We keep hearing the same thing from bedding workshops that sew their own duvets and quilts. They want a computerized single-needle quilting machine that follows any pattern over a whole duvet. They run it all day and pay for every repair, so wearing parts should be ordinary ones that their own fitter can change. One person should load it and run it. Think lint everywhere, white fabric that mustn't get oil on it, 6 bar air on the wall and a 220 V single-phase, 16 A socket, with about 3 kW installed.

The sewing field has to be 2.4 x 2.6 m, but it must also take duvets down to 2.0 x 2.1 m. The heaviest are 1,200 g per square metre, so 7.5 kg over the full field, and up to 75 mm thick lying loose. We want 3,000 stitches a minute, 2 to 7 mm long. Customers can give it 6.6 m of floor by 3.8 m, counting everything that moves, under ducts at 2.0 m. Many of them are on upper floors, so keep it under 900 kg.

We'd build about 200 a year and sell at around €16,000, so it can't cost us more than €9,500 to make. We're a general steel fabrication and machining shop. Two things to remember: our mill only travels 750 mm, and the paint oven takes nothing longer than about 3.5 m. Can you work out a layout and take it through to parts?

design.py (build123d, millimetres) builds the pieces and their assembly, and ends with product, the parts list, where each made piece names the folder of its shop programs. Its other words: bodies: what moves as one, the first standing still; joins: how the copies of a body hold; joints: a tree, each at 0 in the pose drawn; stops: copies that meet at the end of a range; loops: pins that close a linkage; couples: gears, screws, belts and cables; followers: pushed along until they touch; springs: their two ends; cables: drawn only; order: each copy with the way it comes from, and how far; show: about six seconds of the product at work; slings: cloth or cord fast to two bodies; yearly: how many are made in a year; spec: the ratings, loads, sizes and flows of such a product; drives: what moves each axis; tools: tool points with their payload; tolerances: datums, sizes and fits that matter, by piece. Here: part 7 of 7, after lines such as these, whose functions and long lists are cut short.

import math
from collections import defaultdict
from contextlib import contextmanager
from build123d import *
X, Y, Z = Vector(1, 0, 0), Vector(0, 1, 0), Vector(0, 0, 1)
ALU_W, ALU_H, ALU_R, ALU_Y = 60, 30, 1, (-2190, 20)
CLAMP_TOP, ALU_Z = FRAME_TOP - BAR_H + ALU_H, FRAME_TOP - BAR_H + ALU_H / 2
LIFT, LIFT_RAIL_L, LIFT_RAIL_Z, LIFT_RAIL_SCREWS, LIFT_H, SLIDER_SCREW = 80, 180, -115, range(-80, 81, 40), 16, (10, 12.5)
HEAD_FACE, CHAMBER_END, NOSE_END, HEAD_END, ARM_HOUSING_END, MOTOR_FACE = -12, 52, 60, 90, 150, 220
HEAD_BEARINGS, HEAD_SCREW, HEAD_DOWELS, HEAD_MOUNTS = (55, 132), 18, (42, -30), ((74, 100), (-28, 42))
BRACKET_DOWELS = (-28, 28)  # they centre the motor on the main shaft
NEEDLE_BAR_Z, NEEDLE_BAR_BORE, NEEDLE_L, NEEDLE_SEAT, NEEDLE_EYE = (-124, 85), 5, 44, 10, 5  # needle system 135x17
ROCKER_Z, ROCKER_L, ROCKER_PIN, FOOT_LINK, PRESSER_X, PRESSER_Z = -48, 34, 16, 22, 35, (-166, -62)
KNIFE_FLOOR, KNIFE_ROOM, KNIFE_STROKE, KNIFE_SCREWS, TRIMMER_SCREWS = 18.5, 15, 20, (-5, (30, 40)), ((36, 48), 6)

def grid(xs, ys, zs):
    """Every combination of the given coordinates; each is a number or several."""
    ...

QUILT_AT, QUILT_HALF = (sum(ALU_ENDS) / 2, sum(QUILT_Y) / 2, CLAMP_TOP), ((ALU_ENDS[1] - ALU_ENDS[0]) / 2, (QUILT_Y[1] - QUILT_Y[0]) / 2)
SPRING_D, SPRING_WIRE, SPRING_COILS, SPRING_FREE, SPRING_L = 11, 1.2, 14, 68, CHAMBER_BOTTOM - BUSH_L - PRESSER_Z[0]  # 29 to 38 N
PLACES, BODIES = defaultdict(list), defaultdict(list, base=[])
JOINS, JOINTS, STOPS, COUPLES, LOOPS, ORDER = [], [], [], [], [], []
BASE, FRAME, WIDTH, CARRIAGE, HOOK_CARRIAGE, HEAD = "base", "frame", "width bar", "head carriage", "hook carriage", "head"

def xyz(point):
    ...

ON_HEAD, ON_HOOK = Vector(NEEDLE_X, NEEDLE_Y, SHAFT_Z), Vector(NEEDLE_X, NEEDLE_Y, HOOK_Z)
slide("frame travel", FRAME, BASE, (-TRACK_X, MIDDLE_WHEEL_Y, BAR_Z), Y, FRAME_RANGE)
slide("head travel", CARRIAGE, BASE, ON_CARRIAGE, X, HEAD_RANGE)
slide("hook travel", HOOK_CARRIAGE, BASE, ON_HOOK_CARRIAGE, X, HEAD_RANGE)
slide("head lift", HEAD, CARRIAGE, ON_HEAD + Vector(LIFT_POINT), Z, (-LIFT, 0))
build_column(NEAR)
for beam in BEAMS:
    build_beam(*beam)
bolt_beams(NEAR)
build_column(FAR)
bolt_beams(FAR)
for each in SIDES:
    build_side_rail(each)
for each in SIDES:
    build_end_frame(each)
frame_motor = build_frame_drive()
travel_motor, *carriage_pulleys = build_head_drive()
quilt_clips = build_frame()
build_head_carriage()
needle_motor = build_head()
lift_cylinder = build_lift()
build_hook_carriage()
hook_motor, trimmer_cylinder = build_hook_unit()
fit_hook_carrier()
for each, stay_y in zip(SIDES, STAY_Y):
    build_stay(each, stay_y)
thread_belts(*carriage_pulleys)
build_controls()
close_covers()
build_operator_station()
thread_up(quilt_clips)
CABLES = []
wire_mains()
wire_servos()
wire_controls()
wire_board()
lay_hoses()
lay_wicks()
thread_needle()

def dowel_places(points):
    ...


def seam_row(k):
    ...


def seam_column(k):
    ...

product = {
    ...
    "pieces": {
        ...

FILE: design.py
        "Hexagon screw M6x25": {"bought": "ISO4017 M6x25"},
        "Hexagon screw M6x40": {"bought": "ISO4017 M6x40"},
        "Set screw M4x6": {"bought": "ISO4026 M4x6"},
        "Set screw M5x6": {"bought": "ISO4026 M5x6"},
        "Set screw M5x8": {"bought": "ISO4026 M5x8"},
        "Set screw M8x16": {"bought": "ISO4026 M8x16"},
        "Nut M4": {"bought": "ISO4032 M4"},
        "Nut M5": {"bought": "ISO4032 M5"},
        "Nut M6": {"bought": "ISO4032 M6"},
        "Nut M8": {"bought": "ISO4032 M8"},
        "Nut M16": {"bought": "ISO4032 M16"},
        "Washer M8": {"bought": "ISO7089 M8"},
    },
    "bodies": dict(BODIES),
    "joins": JOINS,
    "joints": JOINTS,
    "stops": STOPS,
    "loops": LOOPS,
    "couples": COUPLES,
    "followers": [{"joint": "presser bar", "between": ["Bar block-1", "Foot link-1"], "toward": -1}],
    "slings": [["Head cable carrier-1", BASE, CARRIAGE], ["Hook cable carrier-1", BASE, HOOK_CARRIAGE]],
    "springs": [{"copy": "Presser spring-1", "from": [HEAD, xyz(ON_HEAD + Vector(PRESSER_X, 0, PRESSER_Z[0] + SPRING_L))],
                 "to": ["presser bar", xyz(ON_HEAD + Vector(PRESSER_X, 0, PRESSER_Z[0]))]}],
    "drives": [
        {"joint": "frame travel", "by": frame_motor, "rated": 450, "peak": 1350, "speed": 410},
        {"joint": "head travel", "by": travel_motor, "rated": 450, "peak": 1350, "speed": 410},
        {"joint": "head lift", "by": lift_cylinder, "rated": 415, "peak": 415, "speed": 80, "brake": True},  # no brake, but a pilot check that holds the head when the air fails
        {"joint": "needle shaft", "by": needle_motor, "rated": 2.4, "peak": 7.2, "speed": 18000},
        {"joint": "hook shaft", "by": hook_motor, "rated": 0.6, "peak": 1.8, "speed": 36000},
        {"joint": "trimmer", "by": trimmer_cylinder, "rated": 40, "peak": 40, "speed": 150},
    ],
    "tools": [{"on": "Needle-1", "at": xyz(ON_HEAD + Z * (NEEDLE_BAR_Z[0] - NEEDLE_L)), "payload_kg": 0},
              {"on": "Front clamp bar-1", "at": [QUILT_AT[0], ALU_Y[0], CLAMP_TOP], "payload_kg": 7.5}],
    # 220 V, 14 A: plug, cord, isolator, breaker C16, filter, contactor, terminals, the four-axis servo drive; the earth core to a stud in the column,
    #   and from there a wire each to the rail, the panels, the pedestal's cover, the head and the hook carriage.
    # 24 V, 6.5 A: from the power supply, which is fed ahead of the contactor, to controller, safety relay, touchscreen and interface board.
    # 5 V, 0.5 A: from the interface board's converter, for its microcontroller and RS-485 driver.
    # Power stages 1 to 4: needle, hook, frame travel and head travel servo; each has a power cable with earth (7 mm, 13.5 A peak) and an encoder cable (6 mm).
    #   No servo has a brake. The controller reaches the drive by one bus cable.
    # Three stop buttons and the reset button: a cable each to the safety relay. At a stop its instant contacts signal the controller, which brakes all servos,
    #   and drop the dump valve, which vents lift and trimmer; its delayed contacts then open the drive's safe torque off and the contactor. Each has its cable,
    #   and the contactor's brings back the mirror contact. Only the reset button, with the contactor proved open, restores power and air.
    # Interface board, inputs: six travel switches, a cable each; two reed switches and the thread sensor, by the head's cable.
    # Interface board, outputs: tower and fan, a cable each; lift valve and tension release by the head's cable; trimmer valve and oil pump by the hook's.
    "cables": CABLES,
    "tolerances": {
        "Head housing": dowel_places(grid(HEAD_END - 4, 0, HEAD_DOWELS)),
        "Arm housing": dowel_places(grid(HEAD_END + 4, 0, HEAD_DOWELS) + grid(ARM_HOUSING_END - 4, 0, BRACKET_DOWELS)),
        "Motor bracket": dowel_places(grid(ARM_HOUSING_END + 4, 0, BRACKET_DOWELS)),
        # the bridge is bolted up and aligned before coating, and its dowels' holes are then reamed through both pieces
        "together": [[f"{side} column", f"{level} end plate"] for side in ("Near", "Far") for level in ("Upper", "Lower")],
    },
    "order": ORDER,
    "show": [
        {"move": {"frame travel": seam_row(-1), "head travel": seam_column(2)}, "seconds": 1.4},
        {"move": {"head lift": -LIFT}, "seconds": 1},
        {"move": {"head travel": seam_column(0), "needle shaft": 1440, "hook shaft": -2880}, "seconds": 1.4, "steady": True},
        {"move": {"frame travel": seam_row(0), "needle shaft": 2810, "hook shaft": -5620}, "seconds": 1.4, "steady": True},
        {"move": {"trimmer": KNIFE_STROKE}, "seconds": 0.2},
        {"move": {"needle shaft": 2935, "hook shaft": -5870}, "seconds": 0.2},
        {"move": {"trimmer": 0}, "seconds": 0.2},
        {"move": {"head lift": 0, "needle shaft": 2880, "hook shaft": -5760}, "seconds": 1},
        {"move": {"frame travel": 0, "head travel": 0}, "seconds": 1},
    ],
    "spec": {"size": [5000, 3500, 1750], "grams": 750000, "volts": 220, "watts": 3000},
}
